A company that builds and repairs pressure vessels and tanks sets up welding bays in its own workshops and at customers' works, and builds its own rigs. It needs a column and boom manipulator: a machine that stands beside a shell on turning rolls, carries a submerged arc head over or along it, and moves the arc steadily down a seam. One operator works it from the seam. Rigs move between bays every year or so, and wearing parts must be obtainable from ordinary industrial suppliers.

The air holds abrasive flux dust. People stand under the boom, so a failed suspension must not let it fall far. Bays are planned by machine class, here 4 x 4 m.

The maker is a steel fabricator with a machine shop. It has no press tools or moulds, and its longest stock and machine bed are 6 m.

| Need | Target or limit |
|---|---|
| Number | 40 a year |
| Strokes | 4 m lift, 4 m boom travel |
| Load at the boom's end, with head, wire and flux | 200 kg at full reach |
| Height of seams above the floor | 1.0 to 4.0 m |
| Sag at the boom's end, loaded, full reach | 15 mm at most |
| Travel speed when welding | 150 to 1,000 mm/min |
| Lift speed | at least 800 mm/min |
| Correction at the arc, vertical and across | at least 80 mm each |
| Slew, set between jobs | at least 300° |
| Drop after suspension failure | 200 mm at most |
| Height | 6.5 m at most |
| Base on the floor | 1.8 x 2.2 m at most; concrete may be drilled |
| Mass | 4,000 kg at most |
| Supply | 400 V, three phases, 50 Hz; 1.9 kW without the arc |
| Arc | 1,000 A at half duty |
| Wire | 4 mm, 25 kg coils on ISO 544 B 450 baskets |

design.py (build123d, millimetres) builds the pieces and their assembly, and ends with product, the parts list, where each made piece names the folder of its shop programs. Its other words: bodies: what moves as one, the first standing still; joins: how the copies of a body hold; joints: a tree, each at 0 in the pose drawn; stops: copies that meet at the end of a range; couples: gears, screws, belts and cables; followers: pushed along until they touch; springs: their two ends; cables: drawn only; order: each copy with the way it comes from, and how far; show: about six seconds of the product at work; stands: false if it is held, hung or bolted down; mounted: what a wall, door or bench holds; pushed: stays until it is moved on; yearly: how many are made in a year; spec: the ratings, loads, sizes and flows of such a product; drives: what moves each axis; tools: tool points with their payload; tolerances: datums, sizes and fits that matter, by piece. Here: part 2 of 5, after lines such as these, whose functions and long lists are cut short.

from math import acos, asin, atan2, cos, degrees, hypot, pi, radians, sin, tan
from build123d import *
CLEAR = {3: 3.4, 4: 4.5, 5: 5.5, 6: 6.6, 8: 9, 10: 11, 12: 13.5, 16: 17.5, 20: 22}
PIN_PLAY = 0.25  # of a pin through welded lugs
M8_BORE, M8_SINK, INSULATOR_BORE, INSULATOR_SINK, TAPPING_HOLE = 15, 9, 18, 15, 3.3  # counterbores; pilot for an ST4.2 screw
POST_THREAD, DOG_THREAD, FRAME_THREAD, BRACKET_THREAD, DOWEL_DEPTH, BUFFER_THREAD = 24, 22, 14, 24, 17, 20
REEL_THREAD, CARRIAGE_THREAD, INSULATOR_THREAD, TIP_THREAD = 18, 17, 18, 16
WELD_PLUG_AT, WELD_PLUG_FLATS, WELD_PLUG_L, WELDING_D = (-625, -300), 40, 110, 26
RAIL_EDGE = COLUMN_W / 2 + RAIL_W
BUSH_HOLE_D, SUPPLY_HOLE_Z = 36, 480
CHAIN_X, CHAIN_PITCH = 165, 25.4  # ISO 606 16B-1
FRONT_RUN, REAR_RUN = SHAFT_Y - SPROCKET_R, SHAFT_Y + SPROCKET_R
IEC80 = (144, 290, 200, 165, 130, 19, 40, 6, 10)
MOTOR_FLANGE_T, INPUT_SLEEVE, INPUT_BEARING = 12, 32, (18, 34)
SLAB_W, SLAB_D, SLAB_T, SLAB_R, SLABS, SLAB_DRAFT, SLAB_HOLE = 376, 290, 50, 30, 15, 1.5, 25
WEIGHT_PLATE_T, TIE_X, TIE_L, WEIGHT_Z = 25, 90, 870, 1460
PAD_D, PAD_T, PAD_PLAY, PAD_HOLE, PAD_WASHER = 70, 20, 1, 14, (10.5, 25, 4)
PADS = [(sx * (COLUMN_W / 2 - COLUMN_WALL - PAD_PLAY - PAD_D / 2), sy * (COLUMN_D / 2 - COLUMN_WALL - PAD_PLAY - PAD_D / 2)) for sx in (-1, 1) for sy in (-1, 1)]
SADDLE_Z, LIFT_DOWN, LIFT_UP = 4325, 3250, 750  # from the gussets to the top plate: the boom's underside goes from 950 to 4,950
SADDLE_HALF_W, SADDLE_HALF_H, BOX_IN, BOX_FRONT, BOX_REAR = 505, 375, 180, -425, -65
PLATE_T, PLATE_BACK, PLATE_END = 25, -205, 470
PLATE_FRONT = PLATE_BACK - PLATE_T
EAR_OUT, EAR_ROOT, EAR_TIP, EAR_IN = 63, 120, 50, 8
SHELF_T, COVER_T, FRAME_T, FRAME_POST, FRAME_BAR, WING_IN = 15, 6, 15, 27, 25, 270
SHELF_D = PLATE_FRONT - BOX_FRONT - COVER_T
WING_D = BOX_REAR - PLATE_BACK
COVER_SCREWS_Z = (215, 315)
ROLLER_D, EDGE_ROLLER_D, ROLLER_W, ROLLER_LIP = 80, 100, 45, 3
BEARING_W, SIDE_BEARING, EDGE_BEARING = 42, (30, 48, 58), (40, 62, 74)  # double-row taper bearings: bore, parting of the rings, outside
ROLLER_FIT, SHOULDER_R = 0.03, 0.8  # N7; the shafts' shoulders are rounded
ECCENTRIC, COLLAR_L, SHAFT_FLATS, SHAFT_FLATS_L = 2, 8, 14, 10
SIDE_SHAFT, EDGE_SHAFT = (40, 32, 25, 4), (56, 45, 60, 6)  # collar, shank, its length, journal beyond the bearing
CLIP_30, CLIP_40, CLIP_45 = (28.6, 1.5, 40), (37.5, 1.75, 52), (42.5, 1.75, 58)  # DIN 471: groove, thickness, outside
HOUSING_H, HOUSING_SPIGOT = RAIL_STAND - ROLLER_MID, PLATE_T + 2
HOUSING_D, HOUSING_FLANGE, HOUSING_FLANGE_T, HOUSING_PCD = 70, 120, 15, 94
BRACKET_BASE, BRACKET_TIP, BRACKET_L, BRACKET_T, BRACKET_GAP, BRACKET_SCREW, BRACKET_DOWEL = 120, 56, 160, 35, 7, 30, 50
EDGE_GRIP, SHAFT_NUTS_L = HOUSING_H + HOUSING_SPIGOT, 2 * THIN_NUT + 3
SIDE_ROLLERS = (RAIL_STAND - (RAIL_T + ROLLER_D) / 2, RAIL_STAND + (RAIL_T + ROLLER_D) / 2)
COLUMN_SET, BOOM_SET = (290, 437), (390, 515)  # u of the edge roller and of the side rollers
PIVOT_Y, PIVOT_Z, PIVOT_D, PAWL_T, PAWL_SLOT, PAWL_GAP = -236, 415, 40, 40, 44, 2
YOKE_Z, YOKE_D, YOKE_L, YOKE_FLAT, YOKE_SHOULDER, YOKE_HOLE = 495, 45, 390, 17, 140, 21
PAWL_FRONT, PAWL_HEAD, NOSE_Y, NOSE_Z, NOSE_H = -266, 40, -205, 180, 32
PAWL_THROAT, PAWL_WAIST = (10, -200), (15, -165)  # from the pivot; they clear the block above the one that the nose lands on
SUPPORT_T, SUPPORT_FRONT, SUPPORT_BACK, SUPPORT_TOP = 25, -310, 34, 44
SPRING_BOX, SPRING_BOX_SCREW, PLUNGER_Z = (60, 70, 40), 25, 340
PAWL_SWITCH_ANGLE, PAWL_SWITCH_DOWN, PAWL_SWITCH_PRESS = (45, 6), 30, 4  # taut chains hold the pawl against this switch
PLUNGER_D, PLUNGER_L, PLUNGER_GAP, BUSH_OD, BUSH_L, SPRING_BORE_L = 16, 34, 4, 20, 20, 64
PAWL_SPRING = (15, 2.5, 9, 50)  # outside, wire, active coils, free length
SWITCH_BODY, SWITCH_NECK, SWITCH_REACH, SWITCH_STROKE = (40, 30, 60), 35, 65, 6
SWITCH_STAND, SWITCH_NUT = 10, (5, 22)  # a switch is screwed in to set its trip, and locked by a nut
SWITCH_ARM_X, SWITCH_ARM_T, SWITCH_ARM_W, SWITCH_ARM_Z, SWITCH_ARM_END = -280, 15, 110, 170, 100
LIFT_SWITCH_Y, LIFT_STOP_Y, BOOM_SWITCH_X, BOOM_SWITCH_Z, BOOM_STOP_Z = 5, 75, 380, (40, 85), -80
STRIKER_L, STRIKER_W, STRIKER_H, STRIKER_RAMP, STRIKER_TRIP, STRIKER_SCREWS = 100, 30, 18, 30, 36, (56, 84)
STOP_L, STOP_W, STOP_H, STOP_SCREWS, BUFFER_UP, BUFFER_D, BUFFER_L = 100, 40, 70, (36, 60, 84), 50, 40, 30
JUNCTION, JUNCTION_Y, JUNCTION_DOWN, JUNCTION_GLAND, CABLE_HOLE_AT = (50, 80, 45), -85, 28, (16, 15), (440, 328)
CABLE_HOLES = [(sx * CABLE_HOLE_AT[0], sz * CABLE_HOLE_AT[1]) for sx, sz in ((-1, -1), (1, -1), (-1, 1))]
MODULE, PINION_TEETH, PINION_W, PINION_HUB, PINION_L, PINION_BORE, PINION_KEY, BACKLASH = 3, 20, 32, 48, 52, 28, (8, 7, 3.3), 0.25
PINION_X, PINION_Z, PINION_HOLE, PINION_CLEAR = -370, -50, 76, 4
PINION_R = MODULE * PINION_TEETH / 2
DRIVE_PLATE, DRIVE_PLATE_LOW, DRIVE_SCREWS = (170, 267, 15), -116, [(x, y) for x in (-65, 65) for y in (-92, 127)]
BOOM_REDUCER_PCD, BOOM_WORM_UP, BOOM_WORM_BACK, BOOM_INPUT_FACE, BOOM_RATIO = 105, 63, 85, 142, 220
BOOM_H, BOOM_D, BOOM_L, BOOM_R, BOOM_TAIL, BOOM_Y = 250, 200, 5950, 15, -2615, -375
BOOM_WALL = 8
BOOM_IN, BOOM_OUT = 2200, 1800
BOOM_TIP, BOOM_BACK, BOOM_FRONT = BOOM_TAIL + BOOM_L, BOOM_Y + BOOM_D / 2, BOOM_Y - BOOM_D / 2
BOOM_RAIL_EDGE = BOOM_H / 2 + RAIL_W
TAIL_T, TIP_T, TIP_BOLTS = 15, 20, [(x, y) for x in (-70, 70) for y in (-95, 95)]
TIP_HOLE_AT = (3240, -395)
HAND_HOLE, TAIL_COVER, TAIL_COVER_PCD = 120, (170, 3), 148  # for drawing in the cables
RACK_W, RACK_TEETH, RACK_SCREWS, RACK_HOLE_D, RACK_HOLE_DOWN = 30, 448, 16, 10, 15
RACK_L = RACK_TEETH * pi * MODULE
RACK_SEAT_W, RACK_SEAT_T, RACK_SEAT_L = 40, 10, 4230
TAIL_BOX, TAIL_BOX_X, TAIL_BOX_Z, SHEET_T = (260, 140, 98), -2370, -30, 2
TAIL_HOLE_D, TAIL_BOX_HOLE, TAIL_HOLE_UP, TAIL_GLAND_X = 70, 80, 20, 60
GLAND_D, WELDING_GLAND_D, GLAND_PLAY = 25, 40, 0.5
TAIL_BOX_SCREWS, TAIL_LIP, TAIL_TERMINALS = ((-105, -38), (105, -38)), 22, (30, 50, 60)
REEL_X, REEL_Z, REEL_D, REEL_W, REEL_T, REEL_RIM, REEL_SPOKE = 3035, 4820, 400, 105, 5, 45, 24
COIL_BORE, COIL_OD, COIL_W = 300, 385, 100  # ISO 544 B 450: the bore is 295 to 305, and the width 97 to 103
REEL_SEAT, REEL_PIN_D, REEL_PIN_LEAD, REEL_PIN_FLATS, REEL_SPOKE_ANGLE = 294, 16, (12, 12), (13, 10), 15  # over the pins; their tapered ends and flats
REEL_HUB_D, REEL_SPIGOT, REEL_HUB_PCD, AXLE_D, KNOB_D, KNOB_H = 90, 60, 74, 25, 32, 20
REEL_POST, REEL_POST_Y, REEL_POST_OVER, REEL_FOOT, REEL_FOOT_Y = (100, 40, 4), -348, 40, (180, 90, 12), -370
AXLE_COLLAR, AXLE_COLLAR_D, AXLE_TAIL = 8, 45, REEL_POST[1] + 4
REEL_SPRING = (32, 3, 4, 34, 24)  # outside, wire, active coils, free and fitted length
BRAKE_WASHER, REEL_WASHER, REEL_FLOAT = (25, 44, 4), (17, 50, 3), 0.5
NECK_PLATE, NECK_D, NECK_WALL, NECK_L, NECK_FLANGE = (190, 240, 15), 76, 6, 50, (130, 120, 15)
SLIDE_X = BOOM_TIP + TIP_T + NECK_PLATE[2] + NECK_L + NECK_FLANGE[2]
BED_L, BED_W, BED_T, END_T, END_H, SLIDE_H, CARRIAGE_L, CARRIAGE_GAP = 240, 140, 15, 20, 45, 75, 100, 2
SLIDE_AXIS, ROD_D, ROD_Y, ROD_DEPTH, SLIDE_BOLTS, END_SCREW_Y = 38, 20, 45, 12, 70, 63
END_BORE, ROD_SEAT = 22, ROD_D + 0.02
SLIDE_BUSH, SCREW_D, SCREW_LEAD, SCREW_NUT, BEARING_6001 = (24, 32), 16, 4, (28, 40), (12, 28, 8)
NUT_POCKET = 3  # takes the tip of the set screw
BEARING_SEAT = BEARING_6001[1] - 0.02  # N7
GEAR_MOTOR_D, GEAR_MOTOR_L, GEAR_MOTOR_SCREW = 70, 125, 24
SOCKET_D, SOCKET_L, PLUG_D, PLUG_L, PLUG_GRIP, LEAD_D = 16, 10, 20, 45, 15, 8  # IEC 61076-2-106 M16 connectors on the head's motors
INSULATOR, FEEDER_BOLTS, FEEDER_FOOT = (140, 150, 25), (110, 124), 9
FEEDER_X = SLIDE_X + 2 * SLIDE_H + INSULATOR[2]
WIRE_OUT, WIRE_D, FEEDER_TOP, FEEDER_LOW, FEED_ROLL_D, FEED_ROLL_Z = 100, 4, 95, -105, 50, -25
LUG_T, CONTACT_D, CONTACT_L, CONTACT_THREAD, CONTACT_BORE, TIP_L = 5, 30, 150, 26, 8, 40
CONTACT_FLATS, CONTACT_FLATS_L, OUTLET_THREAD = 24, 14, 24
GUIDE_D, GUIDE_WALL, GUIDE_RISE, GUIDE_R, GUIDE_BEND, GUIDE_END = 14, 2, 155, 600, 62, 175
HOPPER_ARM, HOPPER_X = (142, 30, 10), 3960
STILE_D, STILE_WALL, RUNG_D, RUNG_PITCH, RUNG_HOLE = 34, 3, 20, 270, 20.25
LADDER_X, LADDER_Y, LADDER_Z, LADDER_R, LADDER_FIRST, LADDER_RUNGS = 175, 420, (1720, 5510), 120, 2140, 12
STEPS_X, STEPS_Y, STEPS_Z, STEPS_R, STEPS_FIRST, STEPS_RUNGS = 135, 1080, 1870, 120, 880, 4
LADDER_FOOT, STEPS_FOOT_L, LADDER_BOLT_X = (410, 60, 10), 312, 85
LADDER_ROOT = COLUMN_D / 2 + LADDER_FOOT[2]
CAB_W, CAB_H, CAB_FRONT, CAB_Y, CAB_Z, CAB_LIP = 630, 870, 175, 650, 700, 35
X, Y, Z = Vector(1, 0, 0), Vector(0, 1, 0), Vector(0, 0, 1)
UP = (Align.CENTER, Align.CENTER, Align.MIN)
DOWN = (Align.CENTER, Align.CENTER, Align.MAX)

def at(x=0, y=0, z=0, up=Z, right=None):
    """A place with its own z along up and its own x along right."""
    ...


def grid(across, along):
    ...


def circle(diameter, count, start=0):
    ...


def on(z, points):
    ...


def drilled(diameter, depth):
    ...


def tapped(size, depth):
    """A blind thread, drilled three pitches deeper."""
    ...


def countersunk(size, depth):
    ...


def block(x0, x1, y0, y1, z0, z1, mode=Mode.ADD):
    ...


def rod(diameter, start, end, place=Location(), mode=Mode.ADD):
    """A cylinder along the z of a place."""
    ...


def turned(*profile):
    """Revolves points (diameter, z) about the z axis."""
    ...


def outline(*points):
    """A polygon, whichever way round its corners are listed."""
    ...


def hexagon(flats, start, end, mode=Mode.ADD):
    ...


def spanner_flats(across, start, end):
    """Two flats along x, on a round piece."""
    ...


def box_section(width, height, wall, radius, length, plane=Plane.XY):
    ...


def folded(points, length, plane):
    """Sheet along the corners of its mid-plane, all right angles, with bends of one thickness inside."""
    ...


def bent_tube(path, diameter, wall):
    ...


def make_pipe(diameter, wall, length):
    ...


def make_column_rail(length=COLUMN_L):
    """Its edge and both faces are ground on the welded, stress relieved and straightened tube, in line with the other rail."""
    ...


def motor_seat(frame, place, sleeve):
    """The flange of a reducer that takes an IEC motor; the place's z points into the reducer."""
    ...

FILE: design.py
def make_weight_plate():
    with BuildPart() as plate:
        with BuildSketch():
            RectangleRounded(SLAB_W + 12, SLAB_D + 16, SLAB_R)
        extrude(amount=WEIGHT_PLATE_T)
        with Locations((-TIE_X, 0), (TIE_X, 0)):
            Hole(CLEAR[20] / 2)
        with Locations(*PADS):
            Hole(10 / 2)
        with Locations((-CHAIN_X, REAR_RUN), (CHAIN_X, REAR_RUN)):
            Hole(20 / 2)
    return plate.part


def make_guide_pad():
    """Its wide hole lets it be set 2 mm each way, to the tube as delivered."""
    with BuildPart() as pad:
        turned((PAD_HOLE, 0), (PAD_D - 4, 0), (PAD_D, 2), (PAD_D, PAD_T - 2), (PAD_D - 4, PAD_T), (PAD_HOLE, PAD_T))
    return pad.part


# ================================================================ saddle
def roller_set(origin, u, v, w, along):
    """The places of one set: its housing, its bracket, and the shafts of its two side rollers."""
    def place(a, b, c, up, right):
        return at(*(Vector(origin) + a * u + b * v + c * w), up, right)
    edge, side = along
    return place(edge, EDGE_ROLLER_D / 2, 0, w, u), place(side, BRACKET_GAP + BRACKET_T, 0, -v, w.cross(-v)), [place(side, BRACKET_GAP, c, -v, u) for c in SIDE_ROLLERS]


CORNERS = [(sx, sz) for sz in (-1, 1) for sx in (-1, 1)]
ROLLER_SETS = [roller_set((sx * RAIL_EDGE, PLATE_BACK, SADDLE_Z), sz * Z, sx * X, Y, COLUMN_SET) for sx, sz in CORNERS]
ROLLER_SETS += [roller_set((0, PLATE_FRONT, SADDLE_Z + sz * BOOM_RAIL_EDGE), sx * X, sz * Z, -Y, BOOM_SET) for sx, sz in CORNERS]
HOUSINGS, BRACKETS = [s[0] for s in ROLLER_SETS], [s[1] for s in ROLLER_SETS]
ROLLER_SHAFTS, EDGE_SHAFTS = [shaft for s in ROLLER_SETS for shaft in s[2]], [housing * Pos(0, 0, HOUSING_H) for housing in HOUSINGS]
HOUSING_SCREWS = [housing * Pos(x, y, HOUSING_FLANGE_T) for housing in HOUSINGS for x, y in circle(HOUSING_PCD, 4)]
BRACKET_SCREWS = [bracket * at(s * BRACKET_SCREW, -PLATE_T, BRACKET_T / 2, -Y) for bracket in BRACKETS for s in (-1, 1)]
BRACKET_DOWELS = [bracket * at(s * BRACKET_DOWEL, 15, BRACKET_T / 2, -Y) for bracket in BRACKETS for s in (-1, 1)]
SADDLE_PLATE = at(0, PLATE_BACK, SADDLE_Z, -Y)


def in_plate(places):
    return [(place.position.X, place.position.Z - SADDLE_Z) for place in places]


def make_saddle_plate():
    """Four ears carry the column's side rollers, and four the boom's."""
    column_ear, boom_ear = COLUMN_SET[1] + EAR_OUT, BOOM_SET[1] + EAR_OUT
    quarter = [(PLATE_END, BOOM_RAIL_EDGE + EAR_IN), (boom_ear, BOOM_RAIL_EDGE + EAR_IN), (boom_ear, BOOM_RAIL_EDGE + EAR_TIP), (SADDLE_HALF_W, BOOM_RAIL_EDGE + EAR_ROOT), (SADDLE_HALF_W, SADDLE_HALF_H),
               (RAIL_EDGE + EAR_ROOT, SADDLE_HALF_H), (RAIL_EDGE + EAR_TIP, column_ear), (RAIL_EDGE + EAR_IN, column_ear), (RAIL_EDGE + EAR_IN, SADDLE_HALF_H)]
    half = quarter + [(-x, y) for x, y in quarter[::-1]]
    with BuildPart() as plate:
        with BuildSketch():
            outline(*half, *[(x, -y) for x, y in half[::-1]])
            with Locations((0, SADDLE_HALF_H)):
                SlotOverall(2 * (SADDLE_HALF_H - NOSE_Z + 25), PAWL_SLOT, 90, mode=Mode.SUBTRACT)
            with Locations((PINION_X, PINION_Z)):
                Circle(PINION_HOLE / 2, mode=Mode.SUBTRACT)
        extrude(amount=PLATE_T)
        with Locations(*in_plate(HOUSINGS)):
            Hole(HOUSING_D / 2)
        with Locations(*in_plate(HOUSING_SCREWS)):
            Hole(12 / 2)
        with Locations(*in_plate(BRACKET_SCREWS)):
            Hole(CLEAR[12] / 2)
        with Locations(*in_plate(BRACKET_DOWELS)):
            Hole(8 / 2)
        with Locations(*[(PINION_X + x, PINION_Z + y) for x, y in DRIVE_SCREWS]):
            Hole(10 / 2)
        with Locations(*[(BOOM_SWITCH_X, z) for z in BOOM_SWITCH_Z]):
            Hole(16 / 2)
        with Locations(*CABLE_HOLES):
            Hole(BUSH_HOLE_D / 2)
    return plate.part


SPRING_BOX_SCREWS = [(x, PAWL_FRONT - PLUNGER_GAP - SPRING_BOX_SCREW) for x in (-21, 21)]


def make_lower_shelf(pawl=False):
    with BuildPart() as shelf:
        block(-SADDLE_HALF_W, SADDLE_HALF_W, PLATE_FRONT - SHELF_D, PLATE_FRONT, 0, SHELF_T)
        if pawl:
            block(-PAWL_SLOT / 2, PAWL_SLOT / 2, PAWL_FRONT, PLATE_FRONT, 0, SHELF_T, Mode.SUBTRACT)
            with Locations(*SPRING_BOX_SCREWS):
                Hole(8 / 2)
    return shelf.part


def make_upper_shelf():
    """The end of its notch is the pawl's stop."""
    return make_lower_shelf(pawl=True)


def make_rear_wing():
    with BuildPart() as wing:
        Box(SADDLE_HALF_W - WING_IN, WING_D, SHELF_T, align=UP)
    return wing.part


def make_rear_frame(depth=WING_D, screws=False):
    """The L that edges the open end of a roller box; x runs away from the saddle plate."""
    height = SADDLE_HALF_H - SHELF_T - BOX_IN
    with BuildPart() as frame:
        with BuildSketch(Plane.XY.offset(-FRAME_T / 2)) as shape:
            outline((0, 0), (depth, 0), (depth, height), (depth - FRAME_POST, height), (depth - FRAME_POST, FRAME_BAR), (0, FRAME_BAR))
            fillet(shape.vertices().sort_by_distance((depth - FRAME_POST, FRAME_BAR, 0))[0], 12)
        extrude(amount=FRAME_T)
        if screws:
            with Locations(*[at(depth, SADDLE_HALF_H - SHELF_T - z, 0, X) for z in COVER_SCREWS_Z]):
                tapped(6, FRAME_THREAD)
    return frame.part


def make_front_frame():
    return make_rear_frame(SHELF_D, screws=True)


COVER_HOLES = [(s * (SADDLE_HALF_W - FRAME_T / 2), z - (SADDLE_HALF_H + BOX_IN) / 2) for s in (-1, 1) for z in COVER_SCREWS_Z]


def make_saddle_cover():
    with BuildPart() as cover:
        Box(2 * SADDLE_HALF_W + 10, SADDLE_HALF_H - BOX_IN, COVER_T, align=UP)
        with on(COVER_T, COVER_HOLES):
            countersunk(6, COVER_T)
    return cover.part


def unit_screws(size, centre=(0, 0)):
    return [(centre[0], centre[1] + s * (size[1] / 2 + 7)) for s in (-1, 1)]


def make_terminal_box(size):
    width, height, _ = size
    with BuildPart() as box:
        Box(*size, align=UP)
        fillet(box.edges().filter_by(Axis.Z), 4)
        Box(width - 10, height + 26, 3, align=UP)
        with on(3, unit_screws(size)):
            drilled(CLEAR[4], 3)
    return box.part


JUNCTION_PORTS = [(x, y) for x in (12, -12) for y in (26, 0, -26)]


def make_junction_box():
    (diameter, length), depth = JUNCTION_GLAND, JUNCTION[2]
    with BuildPart() as box:
        add(make_terminal_box(JUNCTION))
        for x, y in JUNCTION_PORTS:
            rod(diameter, depth, depth + length, Pos(x, y))
            rod(7.5, depth, depth + length, Pos(x, y), Mode.SUBTRACT)
    return box.part


def make_switch_arm():
    with BuildPart() as arm:
        block(PLATE_BACK, SWITCH_ARM_END, -SWITCH_ARM_W / 2, SWITCH_ARM_W / 2, 0, SWITCH_ARM_T)
        with Locations((LIFT_SWITCH_Y, 0)):
            Hole(16 / 2)
        with Locations(*[(JUNCTION_Y + y, -JUNCTION_DOWN) for _, y in unit_screws(JUNCTION)]):
            Hole(4 / 2)
    return arm.part


def make_roller(diameter=ROLLER_D, bearing=SIDE_BEARING):
    face, lip, bore = COLLAR_L - ROLLER_LIP, bearing[1] + 2, bearing[2] - ROLLER_FIT
    top = face + ROLLER_W
    with BuildPart() as roller:
        turned((lip, face), (diameter - 2, face), (diameter, face + 1), (diameter, top - 1), (diameter - 2, top), (bearing[2] + 1, top), (bore, top - 0.5), (bore, COLLAR_L), (lip, COLLAR_L))
    return roller.part


def make_edge_roller():
    """The edge rollers carry the boom's tilting moment."""
    return make_roller(EDGE_ROLLER_D, EDGE_BEARING)


def make_bearing_outer(bearing):
    _, split, outside = bearing
    with BuildPart() as ring:
        turned((split, 0), (outside - 1, 0), (outside, 0.5), (outside, BEARING_W), (split, BEARING_W), (split - 3, BEARING_W / 2))
    return ring.part


def make_bearing_inner(bearing):
    bore, split = bearing[0], bearing[1] - 0.04
    with BuildPart() as ring:
        turned((bore + 2, 0), (split, 0), (split - 3, BEARING_W / 2), (split, BEARING_W), (bore, BEARING_W), (bore, 1))
    return ring.part


def make_eccentric_shaft(shaft_sizes=SIDE_SHAFT, bearing=SIDE_BEARING, circlip=CLIP_30, grip=BRACKET_T, rounded=True):
    """A spanner on its flats turns the roller up to the rail and holds it there, while two nuts lock it."""
    (collar, shank, shank_l, beyond), (groove, clip, _) = shaft_sizes, circlip
    clip_z, seat, fit = COLLAR_L + BEARING_W, bearing[0] + 0.01, shank - 0.03
    thread_end, end = -grip - SHAFT_NUTS_L, -grip - SHAFT_NUTS_L - SHAFT_FLATS_L
    with BuildPart() as shaft:
        rod(seat, 0, clip_z + beyond, Pos(ECCENTRIC, 0))
        chamfer(shaft.edges().sort_by(Axis.Z)[-1], 1)
        rod(collar, clip_z, clip_z + clip + 0.1, Pos(ECCENTRIC, 0), Mode.SUBTRACT)
        rod(groove, clip_z, clip_z + clip + 0.1, Pos(ECCENTRIC, 0))
        turned((0, end), (16, end), (17, end + 0.5), (17, thread_end), (20, thread_end + 1.5), (20, -shank_l - 4), (17.6, -shank_l - 4), (17.6, -shank_l),
               (shank - 1, -shank_l), (fit, 0.5 - shank_l), (fit, 0), (collar, 0), (collar, COLLAR_L), (0, COLLAR_L))
        if rounded:
            fillet([shaft.edges().filter_by(GeomType.CIRCLE).filter_by_position(Axis.Z, z, z).sort_by(SortBy.RADIUS)[0] for z in (0, COLLAR_L)], SHOULDER_R)
        spanner_flats(SHAFT_FLATS, end, thread_end - 1)
    return shaft.part


def make_edge_shaft(rounded=True):
    return make_eccentric_shaft(EDGE_SHAFT, EDGE_BEARING, CLIP_40, EDGE_GRIP, rounded)


def make_roller_housing():
    """Its spigot stands through the saddle plate, so that the shaft's nuts and flats lie in the open."""
    _, shank, shank_l, _ = EDGE_SHAFT
    step = HOUSING_H - shank_l - 1
    with BuildPart() as housing:
        turned((CLEAR[20], -HOUSING_SPIGOT), (HOUSING_D - 2, -HOUSING_SPIGOT), (HOUSING_D - 0.04, 1 - HOUSING_SPIGOT), (HOUSING_D - 0.04, 0), (HOUSING_FLANGE, 0), (HOUSING_FLANGE, HOUSING_FLANGE_T - 1),
               (HOUSING_FLANGE - 2, HOUSING_FLANGE_T), (HOUSING_D, HOUSING_FLANGE_T), (HOUSING_D, HOUSING_H - 1), (HOUSING_D - 2, HOUSING_H), (shank + 2, HOUSING_H), (shank, HOUSING_H - 1),
               (shank, step), (CLEAR[20], step))
        with Locations(*circle(HOUSING_PCD, 4)):
            Hole(CLEAR[12] / 2)
    return housing.part


def make_roller_bracket():
    _, shank, shank_l, _ = SIDE_SHAFT
    side = [(BRACKET_BASE / 2, 0), (BRACKET_BASE / 2, 30), (BRACKET_TIP / 2, BRACKET_L)]
    with BuildPart() as bracket:
        with BuildSketch() as shape:
            outline(*side, *[(-x, y) for x, y in side[::-1]])
            fillet(shape.vertices().group_by(Axis.Y)[-1], 15)
        extrude(amount=BRACKET_T)
        with on(BRACKET_T, [(0, y) for y in SIDE_ROLLERS]):
            drilled(CLEAR[20], BRACKET_T)
            drilled(shank, shank_l + 1)
            Cone(shank / 2, shank / 2 + 1, 1, align=DOWN, mode=Mode.SUBTRACT)
        with Locations(*[at(s * BRACKET_SCREW, 0, BRACKET_T / 2, -Y) for s in (-1, 1)]):
            tapped(12, BRACKET_THREAD)
        with Locations(*[at(s * BRACKET_DOWEL, 0, BRACKET_T / 2, -Y) for s in (-1, 1)]):
            drilled(8, DOWEL_DEPTH)
    return bracket.part


# ================================================================ anti-fall device
def make_pawl():
    """Drawn about its pivot. The chains pull in front of the pivot and hold the nose clear of the blocks."""
    front, nose, low = PAWL_FRONT - PIVOT_Y, NOSE_Y - PIVOT_Y, NOSE_Z - PIVOT_Z
    yoke = (FRONT_RUN - PIVOT_Y, YOKE_Z - PIVOT_Z)
    with BuildPart() as pawl:
        with BuildSketch():
            outline((front, -36), (front, low + 15), (front + 15, low), (nose, low), (nose, low + 8), PAWL_THROAT, PAWL_WAIST, (28, -60), (32, -20), (32, 20),
                    (yoke[0] + PAWL_HEAD, yoke[1]), (yoke[0] - PAWL_HEAD, yoke[1]), (-34, -12))
            with Locations(yoke):
                Circle(PAWL_HEAD)
                Circle(YOKE_D / 2, mode=Mode.SUBTRACT)
            Circle(PIVOT_D / 2, mode=Mode.SUBTRACT)
        extrude(amount=PAWL_T)
        with on(PAWL_T, [yoke]):
            Cone(YOKE_D / 2, YOKE_D / 2 + 0.5, 0.5, align=DOWN, mode=Mode.SUBTRACT)
        with Locations(at(yoke[0], yoke[1] + PAWL_HEAD, PAWL_T / 2, Y)):
            drilled(8, PAWL_HEAD)
    return pawl.part


def make_pawl_support():
    low = SADDLE_HALF_H - PIVOT_Z
    with BuildPart() as support:
        with BuildSketch() as shape:
            outline((SUPPORT_FRONT - PIVOT_Y, low), (PLATE_BACK - PIVOT_Y - 3, low), (SUPPORT_BACK, low / 2), (SUPPORT_BACK, SUPPORT_TOP), (-SUPPORT_BACK, SUPPORT_TOP))
            fillet(shape.vertices().group_by(Axis.Y)[-1], 20)
            Circle(PIVOT_D / 2, mode=Mode.SUBTRACT)
        extrude(amount=SUPPORT_T)
    return support.part


PIVOT_GRIP, YOKE_GRIP = PAWL_T / 2 + PAWL_GAP + SUPPORT_T + 0.5, PAWL_T / 2 + 0.25
PIVOT_L = 2 * PIVOT_GRIP + 14


def grooved(diameter, length, grip, clip):
    """A pin about z = 0 with a circlip groove at each side of its grip."""
    groove, width = clip[0], clip[1] + 0.1
    half = [(diameter, grip), (groove, grip), (groove, grip + width), (diameter, grip + width), (diameter, length / 2 - 1), (diameter - 2, length / 2), (0, length / 2)]
    turned(*half, *[(d, -z) for d, z in half[::-1]])


def make_pawl_pin():
    with BuildPart() as pin:
        grooved(PIVOT_D - PIN_PLAY, PIVOT_L, PIVOT_GRIP, CLIP_40)
    return pin.part


def make_chain_yoke():
    """The adjusters' nuts bear on its flats."""
    with BuildPart() as yoke:
        grooved(YOKE_D - 0.06, YOKE_L, YOKE_GRIP, CLIP_45)
        for s in (-1, 1):
            with Locations(*[(0, side * (YOKE_FLAT + 5), s * YOKE_L / 2) for side in (-1, 1)]):
                Box(YOKE_D, 10, YOKE_L - 2 * YOKE_SHOULDER, mode=Mode.SUBTRACT)
            with Locations(at(0, 0, s * CHAIN_X, Y)):
                Hole(YOKE_HOLE / 2)
    return yoke.part


def make_spring_housing():
    """Its mouth is on z = 0."""
    width, length, height = SPRING_BOX
    with BuildPart() as housing:
        Box(width, height, length, align=DOWN)
        drilled(PLUNGER_D + 0.5, SPRING_BORE_L)
        drilled(BUSH_OD, BUSH_L)
        Cone(BUSH_OD / 2, BUSH_OD / 2 + 0.5, 0.5, align=DOWN, mode=Mode.SUBTRACT)
        with Locations(*[at(x, 0, -SPRING_BOX_SCREW, Y) for x, _ in SPRING_BOX_SCREWS]):
            Hole(CLEAR[8] / 2)
    return housing.part


PAWL_SWITCH_Y = PAWL_FRONT - SWITCH_REACH + SWITCH_STAND + PAWL_SWITCH_PRESS
BRACKET_HOLES = [(y - PAWL_SWITCH_Y, x) for x, y in SPRING_BOX_SCREWS]


def make_switch_bracket():
    """An angle under the spring housing; x runs toward the pawl, and y down."""
    (leg, wall), half = PAWL_SWITCH_ANGLE, SPRING_BOX[0] / 2
    with BuildPart() as bracket:
        block(0, leg, 0, wall, -half, half)
        block(0, wall, 0, leg, -half, half)
        with Locations(*[at(x, 0, z, -Y) for x, z in BRACKET_HOLES]):
            drilled(CLEAR[8], wall)
        with Locations(at(0, PAWL_SWITCH_DOWN, 0, -X)):
            drilled(16, wall)
    return bracket.part


def make_plunger():
    with BuildPart() as plunger:
        turned((0, -PLUNGER_L), (PLUNGER_D - 1, -PLUNGER_L), (PLUNGER_D - 0.05, 0.5 - PLUNGER_L), (PLUNGER_D - 0.05, -3), (4, 0), (0, 0))
    return plunger.part


PAWL_SPRING_FITTED = SPRING_BORE_L + PLUNGER_GAP - PLUNGER_L


def make_pawl_spring():
    return make_pipe(PAWL_SPRING[0], PAWL_SPRING[1], PAWL_SPRING_FITTED)


# ================================================================ limits
def make_switch_body():
    with BuildPart() as body:
        Box(*SWITCH_BODY, align=DOWN)
        fillet(body.edges().filter_by(Axis.Z), 4)
        rod(16, 0, SWITCH_NECK)
        rod(10.06, -SWITCH_STROKE, SWITCH_NECK, mode=Mode.SUBTRACT)
        rod(10, -SWITCH_BODY[2], -SWITCH_BODY[2] + 15, mode=Mode.SUBTRACT)
    return body.part


def make_switch_plunger():
    with BuildPart() as plunger:
        rod(10, 0, SWITCH_REACH - 7)
        rod(14, -2.5, 2.5, at(0, 0, SWITCH_REACH - 7, Y))
    return plunger.part


def make_striker():
    ramp = STRIKER_H / tan(radians(STRIKER_RAMP))
    with BuildPart() as striker:
        with BuildSketch(Plane.XZ):
            outline((0, 0), (STRIKER_L, 0), (STRIKER_L, STRIKER_H), (ramp, STRIKER_H))
        extrude(amount=STRIKER_W / 2, both=True)
        with on(STRIKER_H, [(x, 0) for x in STRIKER_SCREWS]):
            countersunk(6, STRIKER_H)
    return striker.part


def make_end_stop():
    with BuildPart() as stop:
        block(0, STOP_L, -STOP_W / 2, STOP_W / 2, 0, STOP_H)
        with Locations(*[(x, 0) for x in STOP_SCREWS]):
            Hole(CLEAR[8] / 2)
        with Locations(at(0, 0, BUFFER_UP, -X)):
            tapped(8, BUFFER_THREAD)
    return stop.part


def make_buffer():
    with BuildPart() as buffer:
        rod(BUFFER_D, 0, BUFFER_L)
        fillet(buffer.edges().sort_by(Axis.Z)[-1], 4)
        rod(8, -16, 0)
    return buffer.part


# ================================================================ boom drive
BOOM_INPUT = at(-BOOM_INPUT_FACE, BOOM_WORM_UP, -BOOM_WORM_BACK, X, Y)
PINION_FACE = DRIVE_PLATE[2] + PLATE_BACK - BOOM_BACK - RACK_SEAT_T - PINION_CLEAR


def make_drive_plate():
    """Its slots set the pinion's mesh."""
    width, height, thickness = DRIVE_PLATE
    with BuildPart() as plate:
        with BuildSketch():
            with Locations((0, DRIVE_PLATE_LOW + height / 2)):
                RectangleRounded(width, height, 10)
            Circle(PINION_HOLE / 2, mode=Mode.SUBTRACT)
            with Locations(*DRIVE_SCREWS):
                SlotCenterToCenter(6, 12, 90, mode=Mode.SUBTRACT)
        extrude(amount=thickness)
        with on(thickness, circle(BOOM_REDUCER_PCD, 4, 45)):
            countersunk(8, thickness)
    return plate.part


def make_boom_reducer_case():
    """Its output flange is on z = 0."""
    with BuildPart() as case:
        block(-72, 72, -72, 102, -BOOM_WORM_BACK - 52, 52 - BOOM_WORM_BACK)
        fillet(case.edges().filter_by(Axis.Z), 20)
        rod(130, -BOOM_WORM_BACK - 58, 0)
        rod(PINION_HOLE - 0.4, 0, 4)
        rod(100, 16, BOOM_INPUT_FACE - 60, BOOM_INPUT)
        motor_seat(IEC80, BOOM_INPUT, INPUT_SLEEVE)
        rod(26.06, 40, 196, BOOM_INPUT, Mode.SUBTRACT)
        rod(102, -BOOM_WORM_BACK - 15.1, 15.1 - BOOM_WORM_BACK, mode=Mode.SUBTRACT)
        rod(35.06, -BOOM_WORM_BACK - 46, 4, mode=Mode.SUBTRACT)
        with Locations(*circle(BOOM_REDUCER_PCD, 4, 45)):
            drilled(8, 20)
    return case.part


def make_boom_reducer_shaft():
    width, _, depth = PINION_KEY
    shoulder = PINION_FACE - PINION_L
    with BuildPart() as shaft:
        rod(98, -BOOM_WORM_BACK - 15, 15 - BOOM_WORM_BACK)
        rod(35, -BOOM_WORM_BACK - 45, shoulder)
        rod(PINION_BORE, shoulder, PINION_FACE - 1)
        block(0, PINION_BORE / 2 + depth - 0.3, -width / 2, width / 2, shoulder + 2, PINION_FACE - 3)
    return shaft.part


def make_pinion():
    """Involute teeth, 20 degrees; one tooth stands on +x."""
    base, tip, root = PINION_R * cos(radians(20)), PINION_R + MODULE, PINION_R - 1.25 * MODULE
    width, _, depth = PINION_KEY

    def flank(radius, side, tooth):
        involute = lambda angle: tan(angle) - angle
        half = (pi * MODULE / 2 - BACKLASH) / 2 / PINION_R + involute(radians(20)) - involute(acos(min(1, base / radius)))
        angle = 2 * pi * tooth / PINION_TEETH + side * half
        return radius * cos(angle), radius * sin(angle)

    radii = [base + (tip - base) * (k / 5) ** 1.5 for k in range(6)]
    with BuildPart() as pinion:
        with BuildSketch(Plane.XY.offset(PINION_L - PINION_W)):
            with BuildLine():
                for k in range(PINION_TEETH):
                    for side in (-1, 1):
                        Line(flank(root, side, k), flank(base, side, k))
                        Spline(*[flank(r, side, k) for r in radii])
                    RadiusArc(flank(tip, -1, k), flank(tip, 1, k), -tip)
                    RadiusArc(flank(root, 1, k), flank(root, -1, k + 1), -root)
            make_face()
        extrude(amount=PINION_W)
        rod(PINION_HUB, 0, PINION_L - PINION_W)
        Hole(PINION_BORE / 2 + 0.01)
        block(0, PINION_BORE / 2 + depth, -width / 2 - 0.01, width / 2 + 0.01, 0, PINION_L, Mode.SUBTRACT)
        with Locations(at(-PINION_HUB / 2, 0, 10, -X)):
            drilled(8, PINION_HUB / 2)
    return pinion.part


# ================================================================ boom
BOOM_STRIKERS = [at(BOOM_SWITCH_X - travel + s * STRIKER_TRIP, BOOM_BACK, SADDLE_Z + z, Y, -s * X) for s, travel, z in zip((1, -1), (BOOM_OUT, -BOOM_IN), BOOM_SWITCH_Z)]
BOOM_STOPS = [at(s * (PLATE_END + BUFFER_L) - travel, BOOM_BACK, SADDLE_Z + BOOM_STOP_Z, Y, s * X) for s, travel in ((-1, BOOM_OUT), (1, -BOOM_IN))]
TAIL_BOX_AT = at(TAIL_BOX_X, BOOM_FRONT, SADDLE_Z + TAIL_BOX_Z, -Y)
TERMINAL_SCREWS = [(y - TAIL_GLAND_X, TAIL_HOLE_UP) for _, y in unit_screws(TAIL_TERMINALS)]
TIP_HOLE = at(*TIP_HOLE_AT, SADDLE_Z - BOOM_H / 2, -Z)
REEL_FOOT_AT = at(REEL_X, REEL_FOOT_Y, SADDLE_Z + BOOM_H / 2)
REEL_FOOT_HOLES = grid(REEL_FOOT[0] - 36, REEL_FOOT[1] - 36)
RACK_HOLES = [RACK_L * (k + 0.5) / RACK_SCREWS for k in range(RACK_SCREWS)]


def make_boom_tube():
    tail = Pos(-BOOM_TAIL, -BOOM_Y, -SADDLE_Z)
    with BuildPart() as tube:
        box_section(BOOM_D, BOOM_H, BOOM_WALL, BOOM_R, BOOM_L, Plane.YZ)
        with Locations(tail * TAIL_BOX_AT * Pos(TAIL_GLAND_X, TAIL_HOLE_UP), tail * TIP_HOLE):
            drilled(TAIL_HOLE_D, BOOM_WALL)
        with Locations(*[tail * TAIL_BOX_AT * Pos(x, y) for x, y in TERMINAL_SCREWS]):
            drilled(4, BOOM_WALL)
        with Locations(*[tail * TAIL_BOX_AT * Pos(x, y) for x, y in TAIL_BOX_SCREWS], *[tail * place * Pos(x, 0) for place in BOOM_STRIKERS for x in STRIKER_SCREWS]):
            drilled(6, BOOM_WALL)
        with Locations(*[tail * place * Pos(x, 0) for place in BOOM_STOPS for x in STOP_SCREWS], *[tail * REEL_FOOT_AT * Pos(x, y) for x, y in REEL_FOOT_HOLES]):
            drilled(8, BOOM_WALL)
    return tube.part


def make_boom_rail():
    return make_column_rail(BOOM_L)


def make_tail_plate():
    with BuildPart() as plate:
        with BuildSketch():
            RectangleRounded(BOOM_D, BOOM_H, BOOM_R)
        extrude(amount=TAIL_T)
        Hole(HAND_HOLE / 2)
        with Locations(*circle(TAIL_COVER_PCD, 4, 45)):
            Hole(6 / 2)
    return plate.part


def make_tail_cover():
    with BuildPart() as cover:
        rod(TAIL_COVER[0], 0, TAIL_COVER[1])
        with Locations(*circle(TAIL_COVER_PCD, 4, 45)):
            Hole(CLEAR[6] / 2)
    return cover.part


def make_tip_plate():
    with BuildPart() as plate:
        with BuildSketch():
            RectangleRounded(BOOM_D, BOOM_H, BOOM_R)
        extrude(amount=TIP_T)
        Hole(HAND_HOLE / 2)
        with Locations(*TIP_BOLTS):
            Hole(16 / 2)
    return plate.part


def make_rack_seat():
    """It is ground in the same setting as the boom's rails, and then tapped."""
    with BuildPart() as seat:
        block(0, RACK_SEAT_L, -RACK_SEAT_W / 2, RACK_SEAT_W / 2, 0, RACK_SEAT_T)
        with Locations(*[(x, 0) for x in RACK_HOLES]):
            Hole(8 / 2)
    return seat.part


def make_rack():
    """Its pitch line is y = 0, and it ends in half a gap."""
    pitch, slope = pi * MODULE, tan(radians(20))
    root, tip = pitch / 4 - 1.25 * MODULE * slope, pitch / 4 + MODULE * slope
    tooth = [(root, -1.25 * MODULE), (tip, MODULE), (pitch - tip, MODULE), (pitch - root, -1.25 * MODULE)]
    teeth = [(k * pitch + x, y) for k in range(RACK_TEETH) for x, y in tooth]
    with BuildPart() as rack:
        with BuildSketch():
            outline((0.1, MODULE - RACK_W), (0.1, -1.25 * MODULE), *teeth, (RACK_L - 0.1, -1.25 * MODULE), (RACK_L - 0.1, MODULE - RACK_W))
        extrude(amount=RACK_W)
        with on(RACK_W, [(x, -RACK_HOLE_DOWN) for x in RACK_HOLES]):
            CounterBoreHole(RACK_HOLE_D / 2, M8_BORE / 2, M8_SINK)
    return rack.part


def make_tail_box():
    """A channel with two inward lips; the lid closes its front and its ends."""
    width, height, depth = TAIL_BOX
    t = SHEET_T / 2
    side = [(height / 2 - t, t), (height / 2 - t, depth - t), (height / 2 - TAIL_LIP, depth - t)]
    with BuildPart() as box:
        folded([(-y, z) for y, z in side[::-1]] + side, width - 4 * SHEET_T, Plane.YZ)
        with Locations((TAIL_GLAND_X, TAIL_HOLE_UP, SHEET_T)):
            drilled(TAIL_BOX_HOLE, SHEET_T)
        with on(SHEET_T, TAIL_BOX_SCREWS):
            drilled(CLEAR[6], SHEET_T)
        with on(SHEET_T, TERMINAL_SCREWS):
            drilled(CLEAR[4], SHEET_T)
        with on(depth, TAIL_LID_SCREWS):
            drilled(TAPPING_HOLE, SHEET_T)
        for x, size in TAIL_GLAND_HOLES:
            with Locations(at(x, -height / 2, depth / 2, -Y)):
                drilled(size + GLAND_PLAY, SHEET_T)
    return box.part


TAIL_LID_SCREWS = grid(TAIL_BOX[0] - 50, TAIL_BOX[1] - 30)
TAIL_GLAND_HOLES = ((-TAIL_GLAND_X, GLAND_D), (TAIL_GLAND_X, WELDING_GLAND_D))


def make_tail_lid():
    width, height, depth = TAIL_BOX
    t = SHEET_T / 2
    with BuildPart() as lid:
        folded([(t - width / 2, depth - 1), (t - width / 2, -t), (width / 2 - t, -t), (width / 2 - t, depth - 1)], height, Plane.XZ)
        with Locations(*TAIL_LID_SCREWS):
            drilled(CLEAR[4], SHEET_T)
    return lid.part


def make_grommet():
    with BuildPart() as grommet:
        turned((TAIL_HOLE_D - 8, 3), (TAIL_HOLE_D + 8, 3), (TAIL_HOLE_D + 8, 0), (TAIL_HOLE_D, 0), (TAIL_HOLE_D, -BOOM_WALL), (TAIL_HOLE_D + 1.5, -BOOM_WALL), (TAIL_HOLE_D - 2, -BOOM_WALL - 3), (TAIL_HOLE_D - 8, -BOOM_WALL - 3))
    return grommet.part

# ================================================================ wire reel
REEL_POST_L = REEL_Z + REEL_POST_OVER - SADDLE_Z - BOOM_H / 2 - REEL_FOOT[2]
REEL_AXLE = at(REEL_X, REEL_POST_Y - REEL_POST[1] / 2, REEL_Z, -Y)
HUB_SHOULDER = REEL_T + 2
HUB_L = REEL_W + 2 * HUB_SHOULDER
REEL_PINS, HUB_SCREWS = circle(REEL_SEAT - REEL_PIN_D, 6, REEL_SPOKE_ANGLE), circle(REEL_HUB_PCD, 3, REEL_SPOKE_ANGLE)
# The coil hangs on the two top pins, which stand 30 degrees to either side
COIL_DROP = ((COIL_BORE - REEL_PIN_D) ** 2 - ((REEL_SEAT - REEL_PIN_D) / 2) ** 2) ** 0.5 / 2 - (REEL_SEAT - REEL_PIN_D) / 2 * cos(radians(30))
COIL_CENTRE = circle(2 * COIL_DROP, 1, REEL_SPOKE_ANGLE - 90)[0]
HUB_WELL = BRAKE_WASHER[2] + REEL_SPRING[4] - REEL_FLOAT
AXLE_PLAIN = AXLE_COLLAR + HUB_L - 8
AXLE_L = AXLE_PLAIN + 38


def make_reel_foot():
    with BuildPart() as foot:
        with BuildSketch():
            RectangleRounded(*REEL_FOOT[:2], 8)
        extrude(amount=REEL_FOOT[2])
        with Locations(*REEL_FOOT_HOLES):
            Hole(CLEAR[8] / 2)
    return foot.part


def make_reel_post():
    width, depth, wall = REEL_POST
    with BuildPart() as post:
        box_section(width, depth, wall, 2 * wall, REEL_POST_L)
        with Locations(at(0, 0, REEL_POST_L - REEL_POST_OVER, Y)):
            Hole(AXLE_D / 2)
    return post.part


def make_reel_axle():
    tail, run = -AXLE_TAIL, AXLE_D - 0.2
    with BuildPart() as axle:
        turned((0, tail), (run - 2, tail), (run, tail + 1), (run, 0), (AXLE_COLLAR_D, 0), (AXLE_COLLAR_D, AXLE_COLLAR), (run, AXLE_COLLAR), (run, AXLE_PLAIN), (13, AXLE_PLAIN), (13, AXLE_PLAIN + 4), (16, AXLE_PLAIN + 4),
               (16, AXLE_L - 1.25), (13.5, AXLE_L), (0, AXLE_L))
    return axle.part


def make_reel_hub():
    """Nylon: it is the reel's bearing, holds its brake spring, and insulates the wire from the boom. The inner flange is screwed to it."""
    with BuildPart() as hub:
        spigot = REEL_SPIGOT - 0.4
        turned((AXLE_D, 0), (spigot, 0), (spigot, HUB_SHOULDER), (REEL_HUB_D, HUB_SHOULDER), (REEL_HUB_D, HUB_L - HUB_SHOULDER), (spigot, HUB_L - HUB_SHOULDER), (spigot, HUB_L - 1), (spigot - 2, HUB_L), (AXLE_D, HUB_L))
        rod(BRAKE_WASHER[1] + 1, HUB_L - HUB_WELL, HUB_L, mode=Mode.SUBTRACT)
        with Locations(*[at(x, y, HUB_SHOULDER, -Z) for x, y in HUB_SCREWS]):
            tapped(6, REEL_THREAD)
    return hub.part


def make_reel_flange():
    """The outer one comes off over the brake's washer, once its three knobs are out."""
    with BuildPart() as flange:
        with BuildSketch() as shape:
            Circle(REEL_D / 2)
            Circle(REEL_D / 2 - REEL_RIM, mode=Mode.SUBTRACT)
            Circle(REEL_HUB_D / 2 + 5)
            with PolarLocations(REEL_D / 4 - 10, 6, REEL_SPOKE_ANGLE):
                Rectangle(REEL_D / 2 - 40, REEL_SPOKE)
            fillet(shape.vertices().filter_by(lambda v: REEL_HUB_D / 2 < hypot(v.X, v.Y) < REEL_D / 2 - 1 and abs(v.Y) > 1), 6)
            Circle(REEL_SPIGOT / 2, mode=Mode.SUBTRACT)
            with Locations(*REEL_PINS, *HUB_SCREWS):
                Circle(CLEAR[6] / 2, mode=Mode.SUBTRACT)
        extrude(amount=REEL_T)
    return flange.part


def make_reel_pin():
    """Its taper leads the coil on, and a spanner holds it by its flats."""
    (tip, taper), (flats, flats_l) = REEL_PIN_LEAD, REEL_PIN_FLATS
    with BuildPart() as pin:
        turned((0, 0), (REEL_PIN_D, 0), (REEL_PIN_D, REEL_W - taper), (tip, REEL_W), (0, REEL_W))
        with Locations(at(0, 0, REEL_W), at(0, 0, 0, -Z)):
            tapped(6, REEL_THREAD)
        spanner_flats(flats, 0, flats_l)
    return pin.part


def make_reel_knob():
    with BuildPart() as knob:
        with BuildSketch(Plane.XY.offset(KNOB_H / 2)):
            Circle(KNOB_D / 2)
            with PolarLocations(KNOB_D / 2 + 2, 7):
                Circle(5, mode=Mode.SUBTRACT)
        extrude(amount=KNOB_H / 2)
        rod(14, 0, KNOB_H / 2)
        rod(6, -20, 0)
    return knob.part


def make_wire_coil():
    with BuildPart() as coil:
        rod(COIL_OD, 0, COIL_W)
        Hole(COIL_BORE / 2)
        fillet(coil.edges().filter_by(GeomType.CIRCLE).group_by(SortBy.RADIUS)[-1], 8)
    return coil.part


def make_reel_spring():
    return make_pipe(REEL_SPRING[0], REEL_SPRING[1], REEL_SPRING[4])


# ================================================================ head slides: x runs along the slide, z stands on its bed
SLIDES = [at(SLIDE_X, BOOM_Y, SADDLE_Z, X, Z), at(SLIDE_X + SLIDE_H, BOOM_Y, SADDLE_Z, X, -Y)]
SLIDE_ROOM = BED_L / 2 - END_T
END_SCREWS = grid(BED_L - END_T, 2 * END_SCREW_Y)
NUT_X = (SCREW_NUT[1] - CARRIAGE_L) / 2  # the upright carriage rests on its nut


def make_neck_plate():
    with BuildPart() as plate:
        with BuildSketch():
            RectangleRounded(*NECK_PLATE[:2], 12)
        extrude(amount=NECK_PLATE[2])
        with Locations(*TIP_BOLTS):
            Hole(CLEAR[16] / 2)
        Hole(20 / 2)  # vents the neck
    return plate.part


def make_neck_tube():
    return make_pipe(NECK_D, NECK_WALL, NECK_L)


def make_neck_flange():
    with BuildPart() as flange:
        with BuildSketch():
            RectangleRounded(*NECK_FLANGE[:2], 12)
        extrude(amount=NECK_FLANGE[2])
        with Locations(*grid(SLIDE_BOLTS, SLIDE_BOLTS)):
            Hole(8 / 2)
    return flange.part


def make_slide_bed():
    with BuildPart() as bed:
        Box(BED_L, BED_W, BED_T, align=UP)
        with on(BED_T, grid(SLIDE_BOLTS, SLIDE_BOLTS)):
            CounterBoreHole(CLEAR[8] / 2, M8_BORE / 2, M8_SINK)
        with Locations(*END_SCREWS):
            Hole(6 / 2)
    return bed.part


def make_slide_end():
    """Its inner face is on z = 0, and its origin on the lead screw."""
    low = BED_T - SLIDE_AXIS
    with BuildPart() as end:
        block(-BED_W / 2, BED_W / 2, low, low + END_H, -END_T, 0)
        drilled(END_BORE, END_T)
        for x, diameter, depth in ((0, BEARING_SEAT, BEARING_6001[2]), (-ROD_Y, ROD_SEAT, ROD_DEPTH), (ROD_Y, ROD_SEAT, ROD_DEPTH)):
            with Locations((x, 0)):
                drilled(diameter, depth)
                Cone(diameter / 2, diameter / 2 + 0.5, 0.5, align=DOWN, mode=Mode.SUBTRACT)
        with Locations((-GEAR_MOTOR_SCREW, 0), (GEAR_MOTOR_SCREW, 0)):
            countersunk(4, END_T)
        with Locations(*[at(s * END_SCREW_Y, 0, -END_T / 2, Y) for s in (-1, 1)]):
            Hole(CLEAR[6] / 2)
    return end.part


def make_slide_carriage():
    with BuildPart() as carriage:
        block(-CARRIAGE_L / 2, CARRIAGE_L / 2, -BED_W / 2, BED_W / 2, BED_T + CARRIAGE_GAP, SLIDE_H)
        for y, diameter, depth in ((-ROD_Y, SLIDE_BUSH[0], CARRIAGE_L), (ROD_Y, SLIDE_BUSH[0], CARRIAGE_L), (0, SCREW_D + 2, CARRIAGE_L), (0, *SCREW_NUT)):
            with Locations(at(-CARRIAGE_L / 2, y, SLIDE_AXIS, -X)):
                drilled(diameter, depth)
        with on(SLIDE_H, grid(SLIDE_BOLTS, SLIDE_BOLTS)):
            tapped(8, CARRIAGE_THREAD)
        with Locations((NUT_X, 0, SLIDE_H)):
            drilled(6, SLIDE_H - SLIDE_AXIS)
    return carriage.part


def make_lead_nut():
    diameter, length = SCREW_NUT
    with BuildPart() as nut:
        Cylinder(diameter / 2, length)
        Hole(SCREW_D / 2 + 0.03)
        with Locations(at(diameter / 2, 0, 0, X)):
            drilled(6.1, NUT_POCKET)
    return nut.part


def make_lead_screw():
    with BuildPart() as screw:
        rod(SCREW_D, -SLIDE_ROOM, SLIDE_ROOM)
        rod(BEARING_6001[0] + 0.01, -SLIDE_ROOM - 9, BED_L / 2 - 2)
        rod(8.02, BED_L / 2 - 17, BED_L / 2, mode=Mode.SUBTRACT)
        block(3.01, 4.5, -3, 3, BED_L / 2 - 17, BED_L / 2 - 2)
    return screw.part


def motor_socket(place):
    """A threaded shell with a key inside."""
    rod(SOCKET_D, 0, SOCKET_L, place)
    rod(SOCKET_D - 3, 2, SOCKET_L, place, Mode.SUBTRACT)
    rod(2, 2, SOCKET_L, place * Pos(SOCKET_D / 2 - 2, 0))


def make_motor_plug():
    with BuildPart() as plug:
        turned((SOCKET_D, 0), (PLUG_D, 0), (PLUG_D, PLUG_L - 10), (PLUG_D - 6, PLUG_L), (0, PLUG_L), (0, SOCKET_L + 1), (SOCKET_D, SOCKET_L + 1))
        rod(LEAD_D + 0.5, PLUG_L - PLUG_GRIP, PLUG_L, mode=Mode.SUBTRACT)
    return plug.part


def make_gear_motor_case():
    """Its face is on z = 0, and its body above."""
    with BuildPart() as case:
        turned((0, 0), (GEAR_MOTOR_D, 0), (GEAR_MOTOR_D, 45), (GEAR_MOTOR_D - 8, 47), (GEAR_MOTOR_D - 8, 100), (GEAR_MOTOR_D - 4, 100), (GEAR_MOTOR_D - 4, GEAR_MOTOR_L - 4), (GEAR_MOTOR_D - 12, GEAR_MOTOR_L), (0, GEAR_MOTOR_L))
        motor_socket(Pos(0, 0, GEAR_MOTOR_L))
        rod(8.04, 0, 21, mode=Mode.SUBTRACT)
        rod(40.2, 19.9, 30.1, mode=Mode.SUBTRACT)
        for s in (-1, 1):
            rod(4, 0, 10, Pos(0, s * GEAR_MOTOR_SCREW), Mode.SUBTRACT)
    return case.part


def make_gear_motor_shaft():
    with BuildPart() as shaft:
        rod(8, -16, 20)
        rod(40, 20, 30)
        block(3, 5, -5, 5, -16, -1, Mode.SUBTRACT)
    return shaft.part


# ================================================================ welding head
FEEDER = at(FEEDER_X, BOOM_Y, SADDLE_Z)
FEED_ROLL = at(WIRE_OUT - (WIRE_D + FEED_ROLL_D) / 2, 0, FEED_ROLL_Z, -Y)
HOPPER_ARM_AT, FEEDER_SOCKET = at(WIRE_OUT + 22, 30, FEEDER_TOP), at(75, 290, 0, Y)
HOPPER_ARM_HOLES = (12, 34, HOPPER_ARM[0] - 34, HOPPER_ARM[0] - 12)


def make_insulator():
    with BuildPart() as insulator:
        Box(*INSULATOR, align=UP)
        with on(INSULATOR[2], grid(SLIDE_BOLTS, SLIDE_BOLTS)):
            CounterBoreHole(CLEAR[8] / 2, INSULATOR_BORE / 2, INSULATOR_SINK)
        with on(INSULATOR[2], grid(*FEEDER_BOLTS)):
            tapped(8, INSULATOR_THREAD)
    return insulator.part


def make_feeder_case():
    """Foot, gearbox and motor, and a face plate with straightener, pressure roll, inlet and outlet."""
    with BuildPart() as case:
        block(0, FEEDER_FOOT, -INSULATOR[0] / 2, INSULATOR[0] / 2, -INSULATOR[1] / 2, INSULATOR[1] / 2)
        block(FEEDER_FOOT, WIRE_OUT + 70, 15, 45, FEEDER_LOW, FEEDER_TOP)
        block(FEEDER_FOOT, WIRE_OUT + 35, 45, 125, -50, 45)
        rod(88, 125, 270, at(75, 0, 0, Y))
        rod(64, -20, 0, FEEDER_SOCKET)
        motor_socket(FEEDER_SOCKET)
        block(WIRE_OUT - 16, WIRE_OUT + 16, -18, 15, FEEDER_TOP - 25, FEEDER_TOP)
        block(WIRE_OUT - 22, WIRE_OUT + 22, -22, 15, FEEDER_LOW, FEEDER_LOW + 35)
        for x, z, diameter in ((1, FEED_ROLL_Z, 40), (-1, 20, 22), (1, 37, 22), (-1, 54, 22)):
            rod(diameter, -15, 10, at(WIRE_OUT + x * (diameter + WIRE_D + 0.2) / 2, 0, z, -Y))
        block(WIRE_OUT + 40, WIRE_OUT + 56, -12, 15, FEED_ROLL_Z - 15, 60)
        rod(30, 56, 80, at(WIRE_OUT, 0, 45, X))
        wire = Pos(WIRE_OUT, 0)
        rod(WIRE_D + 2, FEEDER_TOP - 25, FEEDER_TOP, wire, Mode.SUBTRACT)
        rod(GUIDE_D + 0.1, FEEDER_TOP - 20, FEEDER_TOP, wire, Mode.SUBTRACT)
        rod(6, 0, 18, at(WIRE_OUT, 0, FEEDER_TOP - 10, -Y), Mode.SUBTRACT)
        rod(WIRE_D + 2, FEEDER_LOW, FEEDER_LOW + 35, wire, Mode.SUBTRACT)
        rod(20, FEEDER_LOW, FEEDER_LOW + OUTLET_THREAD, wire, Mode.SUBTRACT)
        rod(16.04, -60.1, -14, FEED_ROLL, Mode.SUBTRACT)
        rod(30.2, -70.1, -59.9, FEED_ROLL, Mode.SUBTRACT)
        with Locations(*[at(FEEDER_FOOT, y, z, X) for y, z in grid(*FEEDER_BOLTS)]):
            drilled(CLEAR[8], FEEDER_FOOT)
        with Locations(*[HOPPER_ARM_AT * Pos(x, 0) for x in HOPPER_ARM_HOLES[:2]]):
            drilled(8, 16)
    return case.part


def make_feed_roll():
    with BuildPart() as roll:
        turned((0, -70), (30, -70), (30, -60), (16, -60), (16, -10), (FEED_ROLL_D - 0.2, -10), (FEED_ROLL_D - 0.2, 10), (16, 10), (16, 14), (0, 14))
        hexagon(19, 10, 18)
    return roll.part


def make_contact_tube():
    """Its shoulder squeezes the welding cable's lug against the feeder."""
    with BuildPart() as tube:
        turned((0, -CONTACT_L), (CONTACT_D - 2, -CONTACT_L), (CONTACT_D, 1 - CONTACT_L), (CONTACT_D, 0), (17.6, 0), (17.6, 4), (20, 4), (20, CONTACT_THREAD - 1.25), (17.5, CONTACT_THREAD), (0, CONTACT_THREAD))
        Hole(CONTACT_BORE / 2)
        with Locations(at(0, 0, -CONTACT_L, -Z)):
            tapped(12, TIP_THREAD)
        spanner_flats(CONTACT_FLATS, -CONTACT_L, CONTACT_FLATS_L - CONTACT_L)
    return tube.part


def make_contact_tip():
    with BuildPart() as tip:
        turned((WIRE_D + 0.4, -TIP_L), (9, -TIP_L), (16, -15), (16, 0), (12, 0), (12, 13), (WIRE_D + 0.4, 13))
    return tip.part


def make_cable_lug():
    with BuildPart() as lug:
        rod(44, 0, LUG_T)
        block(-45, 0, -14, 14, 0, LUG_T)
        rod(32, 40, 85, at(0, 0, -12, -X))
        rod(WELDING_D + 0.5, 50, 85, at(0, 0, -12, -X), Mode.SUBTRACT)
        rod(21, 0, LUG_T, mode=Mode.SUBTRACT)
    return lug.part


SPOUT = at(0, 0, -85, Vector(1, 0, 1).normalized(), Y)


def make_flux_nozzle():
    with BuildPart() as nozzle:
        turned((0, 0), (52, 0), (56, -4), (56, -95), (40, -130), (0, -130))
        rod(26, 0, 75, SPOUT)
        turned_room = [(0, -40), (50, -40), (50, -94), (35, -130), (0, -130)]
        with BuildSketch(Plane.XZ):
            outline(*[(d / 2, z) for d, z in turned_room])
        revolve(axis=Axis.Z, mode=Mode.SUBTRACT)
        rod(21, 0, 75, SPOUT, Mode.SUBTRACT)
        rod(CONTACT_D + 0.2, -40, 0, mode=Mode.SUBTRACT)
        rod(6, 0, 28, at(0, 0, -18, -Y), Mode.SUBTRACT)
    return nozzle.part


def make_wire_guide():
    with BuildPart() as guide:
        with BuildLine(Plane.XZ) as path:
            rise = Line((0, 0), (0, GUIDE_RISE))
            bend = JernArc(rise @ 1, rise % 1, GUIDE_R, GUIDE_BEND)
            Line(bend @ 1, bend @ 1 + bend % 1 * GUIDE_END)
        bent_tube(path.wire(), GUIDE_D, GUIDE_WALL)
    return guide.part


def make_hopper_arm():
    length, width, thickness = HOPPER_ARM
    with BuildPart() as arm:
        block(0, length, -width / 2, width / 2, 0, thickness)
        with Locations(*[(x, 0) for x in HOPPER_ARM_HOLES]):
            Hole(CLEAR[8] / 2)
    return arm.part


def make_flux_hopper():
    """With its lug, and a shut-off cock under the cone; its origin lies in the lug's underside."""
    lug = FEEDER_X + HOPPER_ARM_AT.position.X - HOPPER_X
    with BuildPart() as hopper:
        block(lug + HOPPER_ARM_HOLES[2] - 12, -20, 15, 45, 0, 12)
        block(-60, 0, 0, 45, 0, 12)
        turned((0, -90), (26, -90), (26, -65), (40, -65), (40, -25), (30, -25), (200, 150), (200, 270), (208, 270), (208, 276), (0, 276))
        block(-6, 6, -75, 0, -50, -40)
        with BuildSketch(Plane.XZ):
            outline((0, -90), (10, -90), (10, -25), (98, 151), (98, 276), (0, 276))
        revolve(axis=Axis.Z, mode=Mode.SUBTRACT)
        for x in HOPPER_ARM_HOLES[2:]:
            rod(8, 0, 12, Pos(lug + x, 30), Mode.SUBTRACT)
    return hopper.part


# ================================================================ ladders
LADDER_RUNG_Z = [LADDER_FIRST + k * RUNG_PITCH for k in range(LADDER_RUNGS)]
STEPS_RUNG_Z = [STEPS_FIRST + k * RUNG_PITCH for k in range(STEPS_RUNGS)]
STEPS_LOW = CAB_Z + LADDER_FOOT[2]


def make_stile(corners, radius, rungs):
    with BuildPart() as stile:
        with BuildLine(Plane.YZ) as path:
            FilletPolyline(*corners, radius=radius)
        bent_tube(path.wire(), STILE_D, STILE_WALL)
        with Locations(*[at(0, corners[1][0], z, X) for z in rungs]):
            Hole(RUNG_HOLE / 2, STILE_D)
    return stile.part


def make_ladder_stile():
    low, high = LADDER_Z
    return make_stile([(LADDER_ROOT, low), (LADDER_Y, low), (LADDER_Y, high), (LADDER_ROOT, high)], LADDER_R, LADDER_RUNG_Z)
